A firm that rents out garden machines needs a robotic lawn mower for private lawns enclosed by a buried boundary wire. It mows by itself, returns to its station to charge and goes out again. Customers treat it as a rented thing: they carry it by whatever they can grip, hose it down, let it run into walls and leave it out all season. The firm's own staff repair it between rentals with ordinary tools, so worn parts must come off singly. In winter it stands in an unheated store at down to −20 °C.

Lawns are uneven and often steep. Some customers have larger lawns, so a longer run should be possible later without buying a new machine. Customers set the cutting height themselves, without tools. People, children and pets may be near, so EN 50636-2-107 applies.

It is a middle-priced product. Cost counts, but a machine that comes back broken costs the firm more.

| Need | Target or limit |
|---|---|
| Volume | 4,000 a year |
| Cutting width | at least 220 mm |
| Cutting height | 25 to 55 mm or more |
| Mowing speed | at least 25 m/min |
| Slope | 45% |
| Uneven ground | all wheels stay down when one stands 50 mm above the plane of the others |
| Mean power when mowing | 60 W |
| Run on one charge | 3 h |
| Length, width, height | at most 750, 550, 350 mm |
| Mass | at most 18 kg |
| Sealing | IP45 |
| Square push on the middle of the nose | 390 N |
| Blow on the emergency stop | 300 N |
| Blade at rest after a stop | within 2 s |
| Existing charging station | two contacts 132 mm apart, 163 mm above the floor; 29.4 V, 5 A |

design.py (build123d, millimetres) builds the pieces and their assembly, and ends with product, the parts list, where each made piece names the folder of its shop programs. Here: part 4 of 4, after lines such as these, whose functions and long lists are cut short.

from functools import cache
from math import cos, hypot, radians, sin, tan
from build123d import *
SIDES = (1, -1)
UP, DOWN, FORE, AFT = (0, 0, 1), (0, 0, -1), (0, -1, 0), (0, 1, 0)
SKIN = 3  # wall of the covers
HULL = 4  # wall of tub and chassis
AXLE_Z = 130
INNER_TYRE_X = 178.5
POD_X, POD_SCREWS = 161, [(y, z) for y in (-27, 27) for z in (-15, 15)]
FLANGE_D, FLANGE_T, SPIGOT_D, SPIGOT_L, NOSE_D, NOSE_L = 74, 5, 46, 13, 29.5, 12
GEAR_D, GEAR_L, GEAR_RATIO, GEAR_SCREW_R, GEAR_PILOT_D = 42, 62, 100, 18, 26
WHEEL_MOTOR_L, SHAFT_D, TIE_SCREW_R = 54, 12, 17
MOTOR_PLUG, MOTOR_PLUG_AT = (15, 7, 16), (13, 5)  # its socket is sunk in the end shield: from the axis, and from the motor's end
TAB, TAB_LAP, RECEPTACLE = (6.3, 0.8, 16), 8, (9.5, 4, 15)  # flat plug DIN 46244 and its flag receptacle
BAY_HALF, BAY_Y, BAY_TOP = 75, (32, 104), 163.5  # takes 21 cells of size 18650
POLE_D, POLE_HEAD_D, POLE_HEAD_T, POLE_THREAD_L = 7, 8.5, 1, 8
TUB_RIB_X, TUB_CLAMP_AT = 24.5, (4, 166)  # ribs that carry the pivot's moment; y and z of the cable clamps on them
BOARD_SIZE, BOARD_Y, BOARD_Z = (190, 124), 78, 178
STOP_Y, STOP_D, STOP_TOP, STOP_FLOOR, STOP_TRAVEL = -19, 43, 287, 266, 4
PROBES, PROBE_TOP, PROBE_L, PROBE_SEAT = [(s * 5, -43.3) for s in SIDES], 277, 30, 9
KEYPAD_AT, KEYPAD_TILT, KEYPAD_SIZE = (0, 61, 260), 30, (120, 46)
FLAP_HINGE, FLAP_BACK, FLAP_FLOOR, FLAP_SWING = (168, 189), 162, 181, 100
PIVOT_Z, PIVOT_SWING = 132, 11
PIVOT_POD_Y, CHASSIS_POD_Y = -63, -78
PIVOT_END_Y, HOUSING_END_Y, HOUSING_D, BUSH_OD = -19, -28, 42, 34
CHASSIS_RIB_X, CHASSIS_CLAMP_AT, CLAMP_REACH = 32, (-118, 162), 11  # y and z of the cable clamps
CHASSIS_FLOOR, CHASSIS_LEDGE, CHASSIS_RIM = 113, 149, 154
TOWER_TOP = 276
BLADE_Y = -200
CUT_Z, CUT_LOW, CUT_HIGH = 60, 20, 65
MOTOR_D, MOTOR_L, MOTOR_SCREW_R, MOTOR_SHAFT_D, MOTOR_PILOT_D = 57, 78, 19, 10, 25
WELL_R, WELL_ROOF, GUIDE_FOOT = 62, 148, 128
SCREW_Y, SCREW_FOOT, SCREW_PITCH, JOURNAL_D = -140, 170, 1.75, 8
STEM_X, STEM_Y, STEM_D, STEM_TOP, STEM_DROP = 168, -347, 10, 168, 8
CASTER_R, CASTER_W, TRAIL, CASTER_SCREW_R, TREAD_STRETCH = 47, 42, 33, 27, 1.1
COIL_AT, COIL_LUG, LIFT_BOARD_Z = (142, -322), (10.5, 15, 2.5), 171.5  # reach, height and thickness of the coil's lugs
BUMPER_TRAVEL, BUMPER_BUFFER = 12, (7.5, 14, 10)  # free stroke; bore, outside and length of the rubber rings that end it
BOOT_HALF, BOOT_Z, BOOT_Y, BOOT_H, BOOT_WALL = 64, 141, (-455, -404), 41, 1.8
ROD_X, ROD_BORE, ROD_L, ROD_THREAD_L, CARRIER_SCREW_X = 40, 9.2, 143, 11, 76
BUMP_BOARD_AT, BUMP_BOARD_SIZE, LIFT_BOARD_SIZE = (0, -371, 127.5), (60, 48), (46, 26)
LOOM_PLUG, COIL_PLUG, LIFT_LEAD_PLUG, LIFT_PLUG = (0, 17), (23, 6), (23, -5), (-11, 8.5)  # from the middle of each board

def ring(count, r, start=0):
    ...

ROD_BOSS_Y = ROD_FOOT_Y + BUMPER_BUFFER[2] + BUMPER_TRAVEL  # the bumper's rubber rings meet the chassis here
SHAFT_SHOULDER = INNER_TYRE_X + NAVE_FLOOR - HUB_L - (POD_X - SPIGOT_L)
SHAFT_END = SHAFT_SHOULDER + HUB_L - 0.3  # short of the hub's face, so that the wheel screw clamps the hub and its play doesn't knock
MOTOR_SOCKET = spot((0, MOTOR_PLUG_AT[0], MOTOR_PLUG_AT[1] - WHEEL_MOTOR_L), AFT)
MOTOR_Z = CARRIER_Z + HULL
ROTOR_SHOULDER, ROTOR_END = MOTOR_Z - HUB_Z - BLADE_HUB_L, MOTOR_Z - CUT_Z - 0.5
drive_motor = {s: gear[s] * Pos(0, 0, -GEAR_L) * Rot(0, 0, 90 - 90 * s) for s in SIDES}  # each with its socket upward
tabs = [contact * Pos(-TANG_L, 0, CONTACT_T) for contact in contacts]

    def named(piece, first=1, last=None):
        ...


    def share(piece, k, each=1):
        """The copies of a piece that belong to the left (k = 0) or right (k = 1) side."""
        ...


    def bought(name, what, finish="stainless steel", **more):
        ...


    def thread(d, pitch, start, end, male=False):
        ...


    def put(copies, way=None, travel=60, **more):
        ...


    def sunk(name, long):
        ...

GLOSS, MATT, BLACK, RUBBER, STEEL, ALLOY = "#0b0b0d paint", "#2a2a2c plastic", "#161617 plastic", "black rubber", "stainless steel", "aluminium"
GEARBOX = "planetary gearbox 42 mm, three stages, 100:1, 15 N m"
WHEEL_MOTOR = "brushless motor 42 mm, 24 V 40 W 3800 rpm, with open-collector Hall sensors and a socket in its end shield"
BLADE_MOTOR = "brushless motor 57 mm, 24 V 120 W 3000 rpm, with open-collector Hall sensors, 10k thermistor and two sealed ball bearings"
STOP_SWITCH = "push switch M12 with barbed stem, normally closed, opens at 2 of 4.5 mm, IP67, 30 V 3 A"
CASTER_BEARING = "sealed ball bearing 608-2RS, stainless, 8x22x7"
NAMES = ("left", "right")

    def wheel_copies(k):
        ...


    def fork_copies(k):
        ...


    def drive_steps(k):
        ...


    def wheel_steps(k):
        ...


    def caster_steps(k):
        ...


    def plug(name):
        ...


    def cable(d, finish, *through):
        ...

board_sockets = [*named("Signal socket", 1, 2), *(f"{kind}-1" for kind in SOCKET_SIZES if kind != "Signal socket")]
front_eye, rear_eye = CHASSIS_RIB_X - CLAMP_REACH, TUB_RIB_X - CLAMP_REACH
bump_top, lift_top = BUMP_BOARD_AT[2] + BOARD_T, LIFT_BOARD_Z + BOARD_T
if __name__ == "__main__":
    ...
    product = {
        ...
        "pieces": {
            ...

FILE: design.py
            **bought("Gearbox", GEARBOX, "steel", grams=330, threads=[*(thread(3, 0.5, (u, v, 0), (u, v, -10)) for u, v in ring(4, GEAR_SCREW_R)),
                                                                     *(thread(3, 0.5, (u, v, -GEAR_L), (u, v, 7.5 - GEAR_L))
                                                                       for u, v in ring(4, TIE_SCREW_R, 45))]),
            **bought("Gearbox output", GEARBOX, "steel", grams=260,
                     threads=[thread(6, 1, (0, 0, SHAFT_END), (0, 0, SHAFT_SHOULDER))]),
            **bought("Sun pinion", GEARBOX, "steel", grams=4), **bought("Wheel motor", WHEEL_MOTOR, ALLOY, grams=290),
            **bought("Wheel motor rotor", WHEEL_MOTOR, "steel", grams=100),
            **bought("Blade motor", BLADE_MOTOR, ALLOY, grams=700,
                     threads=[thread(4, 0.7, (u, v, 0), (u, v, -11)) for u, v in ring(4, MOTOR_SCREW_R, 45)]),
            **bought("Blade motor rotor", BLADE_MOTOR, "steel", grams=330, threads=[thread(5, 0.8, (0, 0, ROTOR_END), (0, 0, ROTOR_END - 13))]),
            **bought("Battery", "lithium-ion battery pack 25.9 V 10.35 Ah, 7S3P 18650, 20 A, charge 5 A, with three sprung terminals, "
                                "protection board, thermistor and 25 A fuse", "#2456a6 plastic", grams=1350),
            **bought("Battery contact", "knurled press-in contact post, tapped M3, gold-plated brass, 30 V 30 A", "brass", material="brass C360",
                     threads=[thread(3, 0.5, (0, 0, BOARD_Z - BAY_TOP), (0, 0, BOARD_Z - BAY_TOP - POLE_THREAD_L))]),
            **bought("Pole screw", "button head screw M3x8 with captive spring washer, A2", material="stainless steel 304",
                     threads=[thread(3, 0.5, (0, 0, 0), (0, 0, -8), True)]),
            **bought("Cable bush", "slit nylon cable bush 22 x 19.5", BLACK, material="PA6"),
            **bought("Signal socket", "Micro-Fit 3.0 header and plug, 8 poles, 5 A", BLACK, grams=3),
            **bought("Loom socket", "Micro-Fit 3.0 header and plug, 10 poles, 5 A", BLACK, grams=4),
            **bought("Sensor socket", "Micro-Fit 3.0 header and plug, 6 poles, 5 A", BLACK, grams=2),
            **bought("Rain socket", "Micro-Fit 3.0 header and plug, 4 poles, 5 A", BLACK, grams=2),
            **bought("Small socket", "Micro-Fit 3.0 header and plug, 2 poles, 5 A", BLACK, grams=1),
            **bought("Blade socket", "Mini-Fit Jr header and plug, 6 poles, 9 A a pole, two poles a phase", "white plastic", grams=5),
            **bought("Power socket", "Mini-Fit Jr header and plug, 2 poles, 9 A", "white plastic", grams=2),
            **bought("Tail socket", "upright socket for a flat tail, 8 poles at 1 mm, 1 A", BLACK, grams=1),
            **bought("Motor plug", "keyed plug of the wheel motor's lead, 8 poles, 5 A", BLACK, grams=2),
            **bought("Contact tab", "solder tab DIN 46244 6.3x0.8, tinned brass", "nickel", material="brass C260"),
            **bought("Tab receptacle", "insulated flag receptacle 6.3, 15 A", "blue plastic", grams=1),
            **bought("Probe receptacle", "insulated crimp receptacle for a 3 mm pin", "blue plastic", grams=1),
            **bought("Breather", "press-in vent 6 mm with PTFE membrane, IP67", BLACK, material="PA6"),
            **bought("Keypad", "membrane keypad with a flat tail 280 long, four keys 30 V and three LEDs, self-adhesive", "#38383b plastic", grams=7),
            **bought("Stop switch", STOP_SWITCH, BLACK, grams=12, threads=[thread(12, 1, (0, 0, 10.5), (0, 0, 0), True)]),
            **bought("Stop switch plunger", STOP_SWITCH, BLACK, grams=1),
            **bought("Wire coil", "ferrite pick-up coil 100 mH, 12 x 32, with two lugs", "copper", grams=16),
            **bought("Magnet", "MAGNET 6x3", "nickel"),
            **bought("Bumper magnet", "MAGNET 8x4", "nickel"),
            **bought("Cable clamp", "screw-mount push-in cable clamp for 6 mm, nylon", "white plastic", material="PA6"),
            **bought("Wheel bearing inner ring", "BEARING 6901", "steel"), **bought("Wheel bearing outer ring", "BEARING 6901", "steel"),
            **bought("Caster bearing inner ring", CASTER_BEARING, grams=4), **bought("Caster bearing outer ring", CASTER_BEARING, grams=8),
            **bought("Shaft seal", "radial shaft seal 12x24x5 NBR", RUBBER, material="rubber NBR", grams=3),
            **bought("Screw O-ring", "ORING 4x1", RUBBER), **bought("Switch O-ring", "ORING 12x1.5", RUBBER),
            **bought("Motor O-ring", "ORING 50x1.5", RUBBER), **bought("Height O-ring", "ORING 10x2", RUBBER),
            **bought("Flange O-ring", "ORING 43x2", RUBBER), **bought("Housing O-ring", "ORING 39x2", RUBBER),
            **bought("Pivot O-ring", "ORING 25x2", RUBBER), **bought("Pivot seal", "ORING 29.5x2.5", RUBBER),
            **bought("Pivot bush", "flanged polymer plain bearing 30x34x20", "#d9cf9a plastic", material="acetal (POM)"),
            **bought("Stem bush", "flanged polymer plain bearing 10x12x12", "#d9cf9a plastic", material="acetal (POM)"),
            **bought("Rod bush", "polymer plain bearing 8x10x12", "#d9cf9a plastic", material="acetal (POM)"),
            **bought("Pillow block", "self-aligning polymer pillow block bearing, bore 8", BLACK, material="acetal (POM)"),
            **bought("Bumper buffer", "rubber buffer ring 7.5x14x10, EPDM 70 Shore A", RUBBER, material="rubber EPDM"),
            **bought("Stem cap", "rubber end cap for 19 mm tube, 22 deep, EPDM", RUBBER, material="rubber EPDM"),
            **bought("Thrust washer", "support washer DIN 988 28x40x2 A2", material="stainless steel 304"),
            **bought("Circlip", "circlip DIN 471 28x1.5 stainless", material="stainless spring steel 301", flexible=True),
            **bought("Stem clip", "DIN6799 8"), **bought("Height clip", "DIN6799 9"), **bought("Rod clip", "DIN6799 6"),
            **bought("Rain probe", "ISO2338 3x30"), **bought("Switch nut", "ISO4035 M12x1"),
            **bought("Insert", "INSERT M4x8", "brass"), **bought("Bumper insert", "INSERT M6x12.7", "brass"),
            **bought("Axle spacer", "spacer sleeve 8.2x12x6 A2", material="stainless steel 304"),
            **bought("Wheel washer", "serrated lock washer 6.4x18 A2", material="stainless steel 304"),
            **bought("Shaft washer", "serrated lock washer 5.3x15 A2", material="stainless steel 304"),
            **bought("Axle washer", "serrated lock washer 5.3x15 A2", material="stainless steel 304"), **bought("Hub washer", "ISO7089 M4"),
            **bought("Blade washer", "serrated lock washer DIN 6798 A5.3 A2", material="stainless steel 304"),
            **bought("Whisker washer", "serrated lock washer DIN 6798 A3.2 A2", material="stainless steel 304"),
            **bought("Seal washer", "bonded seal washer M3, A2 with NBR lip", material="stainless steel 304"),
            # Machine screws without a lock washer, the set screw and the bumper rods go in with medium thread locker
            **bought("Tie screw", "ISO4762 M3x60"), **bought("Gearbox screw", "ISO4762 M3x25"), **bought("Flange screw", "ISO4762 M4x12"),
            **bought("Hub screw", "ISO4762 M4x16"), **bought("Wheel screw", "ISO4762 M6x16"), **bought("Pivot screw", "ISO10642 M4x12"),
            **bought("Motor screw", "ISO7380 M4x16"), **bought("Blade screw", "ISO7380 M5x10"), **bought("Axle screw", "ISO7380 M5x12"),
            **bought("Whisker screw", "ISO7380 M3x5"), **bought("Knob screw", "ISO7380 M3x10"), **bought("Set screw", "ISO4026 M5x6"),
            **bought("Body screw", "TAPPING 3.9x16"), **bought("Rim screw", "TAPPING 3.9x38"), **bought("Small screw", "TAPPING 2.9x9.5"),
            **bought("Bellows screw", "TAPPING 2.9x13"),
            **sunk("Ring screw", 20), **sunk("Disc screw", 16), **sunk("Caster screw", 30),
        },
        "bodies": {
            "rear": ["Rear tub-1"],
            **{f"{NAMES[k]} wheel": wheel_copies(k) for k in (0, 1)},
            **{f"{NAMES[k]} rotor": share("Wheel motor rotor", k) + share("Sun pinion", k) for k in (0, 1)},
            "stop button": ["Stop button-1", "Stop switch plunger-1"],
            "flap": ["Flap-1"],
            "front": ["Front chassis-1", "Front gasket-1", "Front shell-1", "Front cover-1", "Spine-1", "Badge-1", "Motor cap-1", "Left guard-1",
                      "Right guard-1", "Pivot tube-1", "Pivot O-ring-1", "Thrust washer-1", "Circlip-1",
                      *named("Cable bush", 1, 2), *named("Pivot screw", 1, 4), *named("Insert", 13, 16), "Bump board-1", *named("Lift board", 1, 2),
                      *named("Wire coil", 1, 2), *named("Stem bush", 1, 4), "Bellows-1", "Bellows ring-1", *named("Bellows screw", 1, 4),
                      "Boot-1", *named("Bumper spring", 1, 2), *named("Bumper guide", 1, 2), *named("Body screw", 7, 12),
                      *named("Body screw", 17, 20), *named("Body screw", 27, 36), *named("Small screw", 7, 14), *named("Small screw", 17, 22),
                      *named("Screw O-ring", 11, 18), *named("Cable clamp", 1, 2), *named("Stem cap", 1, 2), "Rod bush-1",
                      *named("Pillow block", 1, 2), *named("Body screw", 39, 48), "Nose ballast-1"],
            "carrier": ["Motor carrier-1", "Motor O-ring-1", "Blade motor-1", "Motor shield-1", *named("Motor screw", 1, 4), "Height nut-1",
                        *named("Small screw", 15, 16)],
            "blade": ["Blade motor rotor-1", "Blade hub-1", "Set screw-1", "Blade-1", "Shaft washer-1", *named("Blade washer", 1, 4),
                      *named("Blade screw", 1, 5)],
            "height knob": ["Height screw-1", "Height knob-1", "Knob screw-1", "Height O-ring-1", *named("Height clip", 1, 2)],
            **{f"{NAMES[k]} fork": fork_copies(k) for k in (0, 1)},
            **{f"{NAMES[k]} caster wheel": share("Caster half", k, 2) + share("Caster tread", k) + share("Caster screw", k,
                    6) + share("Caster bearing outer ring", k, 2) for k in (0, 1)},
            "bumper": ["Bumper bar-1", "Bumper carrier-1", "Bumper magnet-1", *named("Bumper insert", 1, 2), *named("Bumper rod", 1, 2),
                       *named("Rod clip", 1, 2), *named("Bumper buffer", 1, 2), *named("Body screw", 37, 38)],
        },
        "joins": [
            # The knurled inserts are melted in; boot, caps and buffers are stretched over their seats; the grommets are pushed through their windows
            *([copy, "Rear tub-1", "press"] for copy in [*named("Insert", 1, 12), *named("Contact grommet", 1, 2), *named("Pivot buffer", 1, 2),
                    *named("Battery contact", 1, 3), "Breather-1"]),
            *([copy, "Rear cover-1", "glue"] for copy in named("Rain probe", 1, 2)),
            *([copy, "Front chassis-1", "press"] for copy in [*named("Insert", 13, 16), *named("Stem bush", 1, 4), "Rod bush-1",
                    *named("Stem cap", 1, 2), "Boot-1"]),
            *([copy, "Pivot tube-1", "press"] for copy in named("Cable bush", 1, 2)),
            *([copy, "Pivot housing-1", "press"] for copy in named("Pivot bush", 1, 2)),
            *([copy, "Bumper carrier-1", "press"] for copy in named("Bumper insert", 1, 2)),
            *([copy, "Main board-1", "solder"] for copy in board_sockets),
            *([f"{a}-{k}", f"{b}-{k}", how] for k in (1, 2)
              for a, b, how in (("Wheel bearing outer ring", "Motor flange", "press"), ("Wheel bearing inner ring", "Gearbox output", "press"),
                                ("Shaft seal", "Motor flange", "press"), ("Sun pinion", "Wheel motor rotor", "press"),
                                ("Motor plug", "Wheel motor", "press"), ("Hub cap", "Wheel body", "snap"), ("Caster stem", "Caster fork", "weld"),
                                ("Magnet", "Caster stem", "glue"), ("Bumper buffer", "Bumper rod", "press"), ("Contact tab", "Charge contact", "solder"),
                                ("Tab receptacle", "Contact tab", "press"), ("Probe receptacle", "Rain probe", "press"))),
            *([f"Caster bearing outer ring-{k}", f"Caster half-{k}", "press"] for k in (1, 2, 3, 4)),
            ["Bumper magnet-1", "Bumper carrier-1", "glue"], ["Keypad-1", "Rear cover-1", "glue"], ["Battery pad-1", "Battery lid-1", "glue"],
            ["Badge-1", "Spine-1", "glue"], ["Stop button-1", "Stop switch plunger-1", "press"],
            ["Motor cap-1", "Spine-1", "snap"], ["Circlip-1", "Pivot tube-1", "snap"],
            ["Rear gasket-1", "Rear cover-1", "glue"], ["Front gasket-1", "Front shell-1", "glue"],
        ],
        "joints": [
            *({"name": f"{NAMES[k]} wheel", "type": "hinge", "on": "rear", "moves": f"{NAMES[k]} wheel", "at": [s * INNER_TYRE_X, 0, AXLE_Z],
               "axis": [1, 0, 0]} for k, s in enumerate(SIDES)),
            *({"name": f"{NAMES[k]} rotor", "type": "hinge", "on": "rear", "moves": f"{NAMES[k]} rotor",
               "at": [s * (POD_X - SPIGOT_L - GEAR_L), 0, AXLE_Z], "axis": [1, 0, 0]} for k, s in enumerate(SIDES)),
            {"name": "stop", "type": "slide", "on": "rear", "moves": "stop button", "at": [0, STOP_Y, STOP_FLOOR], "axis": DOWN,
             "range": [0, STOP_TRAVEL]},
            {"name": "flap", "type": "hinge", "on": "rear", "moves": "flap", "at": [0, *FLAP_HINGE], "axis": [-1, 0, 0], "range": [0, FLAP_SWING],
             "holds_by": "hand"},
            {"name": "body pivot", "type": "hinge", "on": "rear", "moves": "front", "at": [0, PIVOT_POD_Y, PIVOT_Z], "axis": AFT,
             "range": [-PIVOT_SWING, PIVOT_SWING], "holds_by": "load", "lifted": True},
            {"name": "height knob", "type": "hinge", "on": "front", "moves": "height knob", "at": [0, SCREW_Y, TOWER_TOP], "axis": UP,
             "range": [(CUT_Z - CUT_HIGH) * 360 / SCREW_PITCH, (CUT_Z - CUT_LOW) * 360 / SCREW_PITCH],
             "holds_by": ["Height O-ring-1", "Front shell-1"]},
            {"name": "cutting height", "type": "slide", "on": "front", "moves": "carrier", "at": [0, BLADE_Y, WELL_ROOF], "axis": UP,
             "range": [CUT_LOW - CUT_Z, CUT_HIGH - CUT_Z]},
            {"name": "blade", "type": "hinge", "on": "carrier", "moves": "blade", "at": [0, BLADE_Y, MOTOR_Z], "axis": DOWN},
            *({"name": f"{NAMES[k]} caster", "type": "turn-slide", "on": "front", "moves": f"{NAMES[k]} fork",
               "at": [s * STEM_X, STEM_Y, CHASSIS_FLOOR], "axis": UP, "range": {"slide": [-STEM_DROP, 0]}, "holds_by": "load", "lifted": True}
               for k, s in enumerate(SIDES)),
            *({"name": f"{NAMES[k]} caster wheel", "type": "hinge", "on": f"{NAMES[k]} fork", "moves": f"{NAMES[k]} caster wheel",
               "at": [s * STEM_X, STEM_Y + TRAIL, CASTER_R], "axis": [1, 0, 0]} for k, s in enumerate(SIDES)),
            {"name": "bumper", "type": "slide", "on": "front", "moves": "bumper", "at": [0, ROD_BOSS_Y, BOOT_Z], "axis": AFT,
             "range": [0, BUMPER_TRAVEL]},
        ],
        "stops": [
            {"joint": "body pivot", "at": PIVOT_SWING, "between": ["Front chassis-1", "Pivot buffer-1"]},
            {"joint": "body pivot", "at": -PIVOT_SWING, "between": ["Front chassis-1", "Pivot buffer-2"]},
            {"joint": "cutting height", "at": CUT_LOW - CUT_Z, "between": ["Height nut-1", "Height clip-1"]},
            {"joint": "cutting height", "at": CUT_HIGH - CUT_Z, "between": ["Height nut-1", "Height clip-2"]},
            {"joint": "bumper", "at": 0, "between": ["Rod clip-1", "Front chassis-1"]},
            {"joint": "bumper", "at": BUMPER_TRAVEL, "between": ["Bumper buffer-1", "Front chassis-1"]},
            {"joint": "stop", "at": 0, "between": ["Stop switch plunger-1", "Stop switch-1"]},
            {"joint": "stop", "at": STOP_TRAVEL, "between": ["Stop button-1", "Rear cover-1"]},
            {"joint": "flap", "at": 0, "between": ["Flap-1", "Rear cover-1"]},
            {"joint": "flap", "at": FLAP_SWING, "between": ["Flap-1", "Rear cover-1"]},
            *({"joint": f"{NAMES[k]} caster.slide", "at": at, "between": [f"{piece}-{k + 1}", f"Stem bush-{2 * k + j}"]} for k in (0, 1)
              for at, piece, j in ((0, "Caster stem", 1), (-STEM_DROP, "Stem clip", 2))),
        ],
        "couples": [
            *({"follows": f"{NAMES[k]} rotor", "drive": f"{NAMES[k]} wheel", "ratio": GEAR_RATIO,
               "between": share("Sun pinion", k) + share("Gearbox output", k), "unit": True} for k in (0, 1)),
            {"follows": "cutting height", "drive": "height knob", "ratio": -SCREW_PITCH / 360, "between": ["Height nut-1", "Height screw-1"]},
        ],
        "drives": [
            # 0.1 N m at the motor, 100:1, 70% through three stages; a slope of 45% asks 5.5 N m, and the controller allows 6
            *({"joint": f"{NAMES[k]} wheel", "by": share("Wheel motor", k) + share("Wheel motor rotor", k), "rated": 7, "peak": 15, "speed": 228}
              for k in (0, 1)),
            {"joint": "blade", "by": ["Blade motor-1", "Blade motor rotor-1"], "rated": 0.38, "peak": 0.7, "speed": 18000},
        ],
        "rolls": {"along": FORE, "wheels": [["left wheel", "Tyre-1", "Tyre-2"], ["right wheel", "Tyre-3", "Tyre-4"],
                ["left caster wheel", "Caster tread-1"], ["right caster wheel", "Caster tread-2"]]},
        "springs": [
            {"copy": "Stop spring-1", "from": ["rear", [0, STOP_Y, STOP_FLOOR]], "to": ["stop button", [0, STOP_Y, STOP_TOP - SKIN]]},
            *({"copy": f"Bumper spring-{k + 1}", "from": ["bumper", [s * ROD_X, BOOT_Y[0], BOOT_Z]],
               "to": ["front", [s * ROD_X, BOOT_Y[1] + 0.5, BOOT_Z]]} for k, s in enumerate(SIDES)),
        ],
        "slings": [["Bellows-1", "front", "carrier"], ["Boot-1", "front", "bumper"]],
        # Rails: the pack gives 25.9 V (29.4 V full) through three posts (plus, minus, thermistor) and a 20 A fuse on the main board.
        #   25.9 V, 10.7 A rated and 21 A for seconds, to the three bridges, by a 30 A relay;
        #   12 V, 0.5 A, to gate drivers, relay and the motors' Hall sensors; 3.3 V, 0.5 A, to controller and sensors.
        # The power key or the station switches 12 V and 3.3 V on, and the controller holds them or lets them go; off, 0.2 mA flows.
        # The station charges with 5 A at most, through an ideal diode, a shunt and a switch that the controller opens for a full, hot or cold pack.
        # Wheel motors, 2.2 A rated and 4.7 A peak each, with their Hall sensors: bridges 1 and 2, one cable of eight cores each.
        # Blade motor, 6.3 A rated and 11.5 A peak: bridge 3; phases, Hall sensors and thermistor in nine cores through the pivot, on two plugs.
        # Bump switch, two lift switches and two wire coils: the bump board, eight cores through the pivot. A broken lead reads as bump or lift.
        # Keypad, rain probes and stop switch: a lead each to the main board, with a loop that lets the cover be laid aside.
        # The controller brakes the blade as soon as the lift switches open, and goes on if it was only a hop of the nose.
        # It limits the current of each wheel motor, so that a wheel gives 6 N m at most and the nose stays down on a climb.
        # The stop switch at once, or both lift switches together after 0.4 to 0.9 s, clear a latch that drops the relay; only the start key sets it again.
        # The controller then brakes the blade motor at its rated current and each wheel with 6 N m at most,
        # and a diode leads the blade's 60 J back into the pack.
        "cables": [
            *(cable(5, RUBBER, ("rear", (drive_motor[s] * MOTOR_SOCKET * Pos(0, 0, MOTOR_PLUG[2])).position, UP), ("rear", (s * 44, -14, 200), UP),
                    ("rear", (plug(f"{NAMES[k]} motor")[0] - s * 4, 6, 222), AFT), ("rear", plug(f"{NAMES[k]} motor"), DOWN))
                    for k, s in enumerate(SIDES)),
            cable(6, RUBBER, ("carrier", (0, BLADE_Y - 10, MOTOR_Z + MOTOR_L), UP), ("carrier", (8, BLADE_Y - 6, 228), UP),
                  ("front", (24, -168, 262), (0.3, 1, 0)), ("front", (29, -128, 226), DOWN),
                  *(("front", (front_eye, CHASSIS_CLAMP_AT[0], CHASSIS_CLAMP_AT[1] + z), DOWN) for z in (7, -1)),
                  ("front", (3.6, -94, PIVOT_Z), AFT), ("rear", (3.6, PIVOT_END_Y + 1, PIVOT_Z), AFT),
                  *(("rear", (rear_eye, TUB_CLAMP_AT[0], TUB_CLAMP_AT[1] + z), UP) for z in (-1, 7)), ("rear", (6, -18, 208), UP),
                  ("rear", (1, 3, 226), AFT), ("rear", plug("blade motor"), DOWN)),

            cable(2, RUBBER, ("rear", Vector(plug("blade motor")) + (4, 0, 0), UP), ("rear", Vector(plug("blade sensors")) + (-6, 0, 11), (1, 0, 0)),
                  ("rear", plug("blade sensors"), DOWN)),
            cable(6, "grey rubber", ("front", (0, BUMP_BOARD_AT[1] + LOOM_PLUG[1], bump_top), UP), ("front", (-12, -320, 172), (-0.4, 1, 0)),
                  ("front", (-58, -205, 174), AFT), ("front", (-42, -132, 190), (0.7, 0.7, 0)),
                  *(("front", (-front_eye, CHASSIS_CLAMP_AT[0], CHASSIS_CLAMP_AT[1] + z), DOWN) for z in (7, -1)),
                  ("front", (-3.6, -94, PIVOT_Z), AFT), ("rear", (-3.6, PIVOT_END_Y + 1, PIVOT_Z), AFT),
                  *(("rear", (-rear_eye, TUB_CLAMP_AT[0], TUB_CLAMP_AT[1] + z), UP) for z in (-1, 7)), ("rear", (-20, -16, 204), UP),
                  ("rear", (-24, 4, 220), AFT), ("rear", plug("front"), DOWN)),
            *(cable(1.5, colour, ("front", (s * COIL_AT[0], COIL_AT[1] + t, CHASSIS_FLOOR + HULL + 32), UP),
                    ("front", (s * 100, -332 + t, 170), (-s, 0, 0)),
                    ("front", (s * COIL_PLUG[0], BUMP_BOARD_AT[1] + COIL_PLUG[1] + t, bump_top), DOWN))
              for s in SIDES for t, colour in zip(SIDES, ("grey rubber", "white rubber"))),
            *(cable(2.5, RUBBER, ("front", (s * (STEM_X + LIFT_PLUG[0]), STEM_Y + s * LIFT_PLUG[1], lift_top), UP),
                    ("front", (s * 145, -346, 187), (-s, 0, 0)), ("front", (s * 100, -346, 178), (-s, 0, 0)),
                    ("front", (s * LIFT_LEAD_PLUG[0], BUMP_BOARD_AT[1] + LIFT_LEAD_PLUG[1], bump_top), DOWN)) for s in SIDES),
            *(cable(3, colour, ("rear", (tab * Pos(-RECEPTACLE[0] / 2, RECEPTACLE[2] - 4.5, TAB[1] / 2)).position, UP),
                    ("rear", (s * 54, 136, 198), (-s, -0.6, 0.6)), ("rear", Vector(plug("charge")) + (s * 12, s * 2.7, 9.5), (-s, 0, 0)),
                    ("rear", Vector(plug("charge")) + (0, s * 2.7, 0), DOWN)) for tab, s, colour in zip(tabs, SIDES, ("red rubber", RUBBER))),
            cable(1, "orange plastic", ("rear", KEYPAD_AT, DOWN), ("rear", (20, 54, 236), (1, -0.3, 0)), ("rear", (92, 44, 230), (1, 0.2, -0.1)),
                  ("rear", (108, 66, 220), (0, 1, -0.4)), ("rear", (78, 80, 208), (-1, 0.2, -0.1)), ("rear", (40, 92, 202), (-0.4, 1, 0)),
                  ("rear", (48, 114, 199), (0.4, 1, -0.5)), ("rear", plug("keypad"), DOWN)),
            cable(3, RUBBER, ("rear", (0, STOP_Y + 9, STOP_FLOOR - 20), AFT), ("rear", (-26, 10, 244), (-1, 0, 0)),
                  ("rear", (-84, -8, 240), (-1, 0, -0.1)), ("rear", (-106, 16, 234), AFT), ("rear", (-70, 48, 228), (1, 0.4, 0)),
                  ("rear", (-38, 80, 220), (0, 1, -0.2)), ("rear", plug("stop"), DOWN)),
            *(cable(1.5, "blue rubber", ("rear", (x, y, STOP_FLOOR - PROBE_SEAT - 15), DOWN), ("rear", (-25, -40, 226 - x / 3), (-1, 0.1, 0)),
                    ("rear", (-88, -34, 222 - x / 3), (-1, 0.2, 0)), ("rear", (-108, -8, 216 - x / 3), AFT), ("rear", (-88, 26, 212 - x / 3), AFT),
                    ("rear", (-108, 58, 212 - x / 3), AFT), ("rear", (-88 + x / 3, 92, 212), (0.3, 1, 0)),
                    ("rear", Vector(plug("rain")) + (x / 3, 0, 0), DOWN)) for x, y in PROBES),
        ],
        "order": [
            put("Rear tub-1"), *drive_steps(0), *drive_steps(1),
            put(named("Insert", 9, 12), FORE, 30), put(named("Pivot buffer", 1, 2), FORE, 30), put(named("Contact grommet", 1, 2), AFT, 20),
            *(step for k in (0, 1) for step in (
                {"group": f"{NAMES[k]} contact", "steps": [put(share("Charge contact", k)), put(share("Contact tab", k), (1, 0, 0), 10)]},
                put(f"@{NAMES[k]} contact", AFT, 40))),
            put(named("Tab receptacle", 1, 2), path=[[0, -10, 0], [0, 0, 110]]), put([*named("Battery contact", 1, 3), "Breather-1"], DOWN, 110),
            {"group": "pivot housing", "steps": [put("Pivot housing-1"), put("Housing O-ring-1", AFT, 40), put("Pivot bush-1", FORE, 30),
                    put("Pivot seal-1", AFT, 30), put("Pivot bush-2", AFT, 30)]},
            put("@pivot housing", FORE), put(named("Flange screw", 9, 12), FORE),
            {"group": "main board", "steps": [put("Main board-1"), put(board_sockets, UP, 20)]},
            put("@main board", UP, 80), put(named("Small screw", 1, 6) + named("Pole screw", 1, 3), UP, 80),
            {"group": "front body", "steps": [
                put("Front chassis-1"), put(named("Insert", 13, 16), AFT, 30),
                {"group": "pivot", "steps": [put("Pivot tube-1"), put("Pivot O-ring-1", FORE, 20)]},
                put("@pivot", AFT, 30), put(named("Pivot screw", 1, 4), AFT, 80),
                put(["Stem bush-1", "Stem bush-3"], DOWN, 90), put(["Stem bush-2", "Stem bush-4"], UP), *caster_steps(0), *caster_steps(1),
                put(named("Bumper guide", 1, 2), UP), put(named("Body screw", 35, 36), DOWN, 50), put("Rod bush-1", FORE, 20),
                put(["Bump board-1", *named("Pillow block", 1, 2)], UP, 90), put(named("Small screw", 7, 10) + named("Body screw", 39, 42), UP, 90),
                put("Boot-1", FORE), put(named("Bumper spring", 1, 2), FORE),
                {"group": "bumper", "steps": [put("Bumper carrier-1"), put([*named("Bumper insert", 1, 2), "Bumper magnet-1"], AFT),
                        put(named("Bumper rod", 1, 2), AFT, 30), put(named("Bumper buffer", 1, 2), AFT, 150), put("Bumper bar-1", FORE),
                        put(named("Body screw", 37, 38), AFT)]},
                put("@bumper", FORE, 160), put(named("Rod clip", 1, 2), UP),
                put([*named("Wire coil", 1, 2), *named("Lift board", 1, 2), *named("Cable clamp", 1, 2)], UP, 90),
                put(named("Small screw", 11, 14) + named("Small screw", 17, 22), UP, 90),
                {"group": "carrier", "steps": [put("Motor carrier-1"), put("Height nut-1", UP), put(named("Small screw", 15, 16), DOWN, 150),
                        put("Height screw-1", UP, 90),
                                               put(named("Height clip", 1, 2), (-1, 0, 0), 40), put("Height O-ring-1", UP, 40)]},
                put("@carrier", UP, 130), put("Motor O-ring-1", UP, 160), put(["Blade motor-1", "Blade motor rotor-1"], UP, 240),
                put("Bellows-1", DOWN, 130), put("Bellows ring-1", DOWN, 160), put(named("Bellows screw", 1, 4), DOWN, 170),
                put("Motor shield-1", DOWN, 100), put(named("Motor screw", 1, 4), DOWN, 110), put("Blade hub-1", DOWN, 90),
                put("Set screw-1", (1, 0, 0), 240), put("Shaft washer-1", DOWN, 70), put("Blade screw-1", DOWN, 80),
                put("Left guard-1", path=[[0, 12, 0], [120, 0, 0]]), put("Right guard-1", path=[[0, 12, 0], [-120, 0, 0]]),
                put(named("Body screw", 27, 34), DOWN, 130),
                put("Nose ballast-1", DOWN, 100), put(named("Body screw", 45, 48), DOWN, 130),
                put("Cable bush-1", AFT, 20), put("Cable bush-2", path=[[0, -12, 0], [0, 0, 170]]), put(named("Screw O-ring", 11, 16), UP, 160),
                {"group": "front shell", "steps": [put("Front shell-1"), put("Front gasket-1", DOWN, 20)]}, put("@front shell", UP, 160),
                put(named("Screw O-ring", 17, 18), UP), put(named("Body screw", 43, 44), UP), put("Height knob-1", UP), put("Knob screw-1", UP),
                {"group": "front cover", "steps": [put("Front cover-1"), put("Spine-1", UP), put(named("Body screw", 17, 20), DOWN),
                        put("Badge-1", UP)]},
                put("@front cover", UP, 130), put(named("Body screw", 7, 12), DOWN, 220), put("Motor cap-1", UP, 90), put("Blade-1", DOWN, 70),
                put(named("Blade washer", 1, 4), DOWN, 70), put(named("Blade screw", 2, 5), DOWN, 80)]},
            put("@front body", FORE, 80), put("Thrust washer-1", path=[[0, 12, 0], [0, 0, 210]]), put("Circlip-1", path=[[0, 12, 0], [0, 0, 210]]),
            put(named("Cable clamp", 3, 4), UP, 90), put(named("Small screw", 23, 24), UP, 90),
            put(named("Screw O-ring", 5, 10), UP, 150),
            {"group": "rear cover", "steps": [
                put("Rear cover-1"), put("Switch O-ring-1", DOWN, 120), put(["Stop switch-1", "Stop switch plunger-1"], DOWN, 120),
                put("Switch nut-1", UP), put("Stop spring-1", UP), put("Stop button-1", UP), put(named("Rain probe", 1, 2), UP),
                put("Keypad-1", UP), put(named("Screw O-ring", 1, 4), UP), put("Hood-1", UP, 90), put(named("Body screw", 13, 16), DOWN, 110),
                put(named("Probe receptacle", 1, 2), DOWN, 100), put("Rear gasket-1", DOWN, 20), put("Flap-1", AFT, 30)]},
            put("@rear cover", UP, 150), put(named("Body screw", 1, 6), DOWN, 260), *wheel_steps(0), *wheel_steps(1),
            put("Battery-1", DOWN, 170), {"group": "battery lid", "steps": [put("Battery lid-1"), put(["Lid gasket-1", "Battery pad-1"], UP, 20)]},
            put("@battery lid", DOWN, 110), put(named("Body screw", 21, 26), DOWN, 120),
        ],
        "show": [
            {"move": {"height knob": 4320}, "seconds": 1.2},
            {"move": {"roll": 600, "blade": 3240}, "seconds": 2, "steady": True},
            {"move": {"bumper": BUMPER_TRAVEL, "blade": 3600}, "seconds": 0.4},
            {"move": {"bumper": 0, "roll": 350, "blade": 5040, "left caster.turn": 180, "right caster.turn": -180}, "seconds": 1.5},
            {"move": {"body pivot": 6, "blade": 5760}, "seconds": 0.7},
            {"move": {"body pivot": 0, "blade": 6480}, "seconds": 0.5},
            {"move": {"stop": STOP_TRAVEL, "blade": 6660}, "seconds": 0.5},
        ],
        "spec": {"size": [464, 666, 310], "grams": 17400, "volts": 25.9, "watts": 60, "ip": 45, "run_hours": 3,
                 "loads": [{"joint": "left wheel", "newton_metres": 15}, {"joint": "body pivot", "newton_metres": 30},
                           {"joint": "height knob", "newton_metres": 2},
                           {"joint": "bumper", "newtons": 390}, {"joint": "stop", "newtons": 300}]},
    }
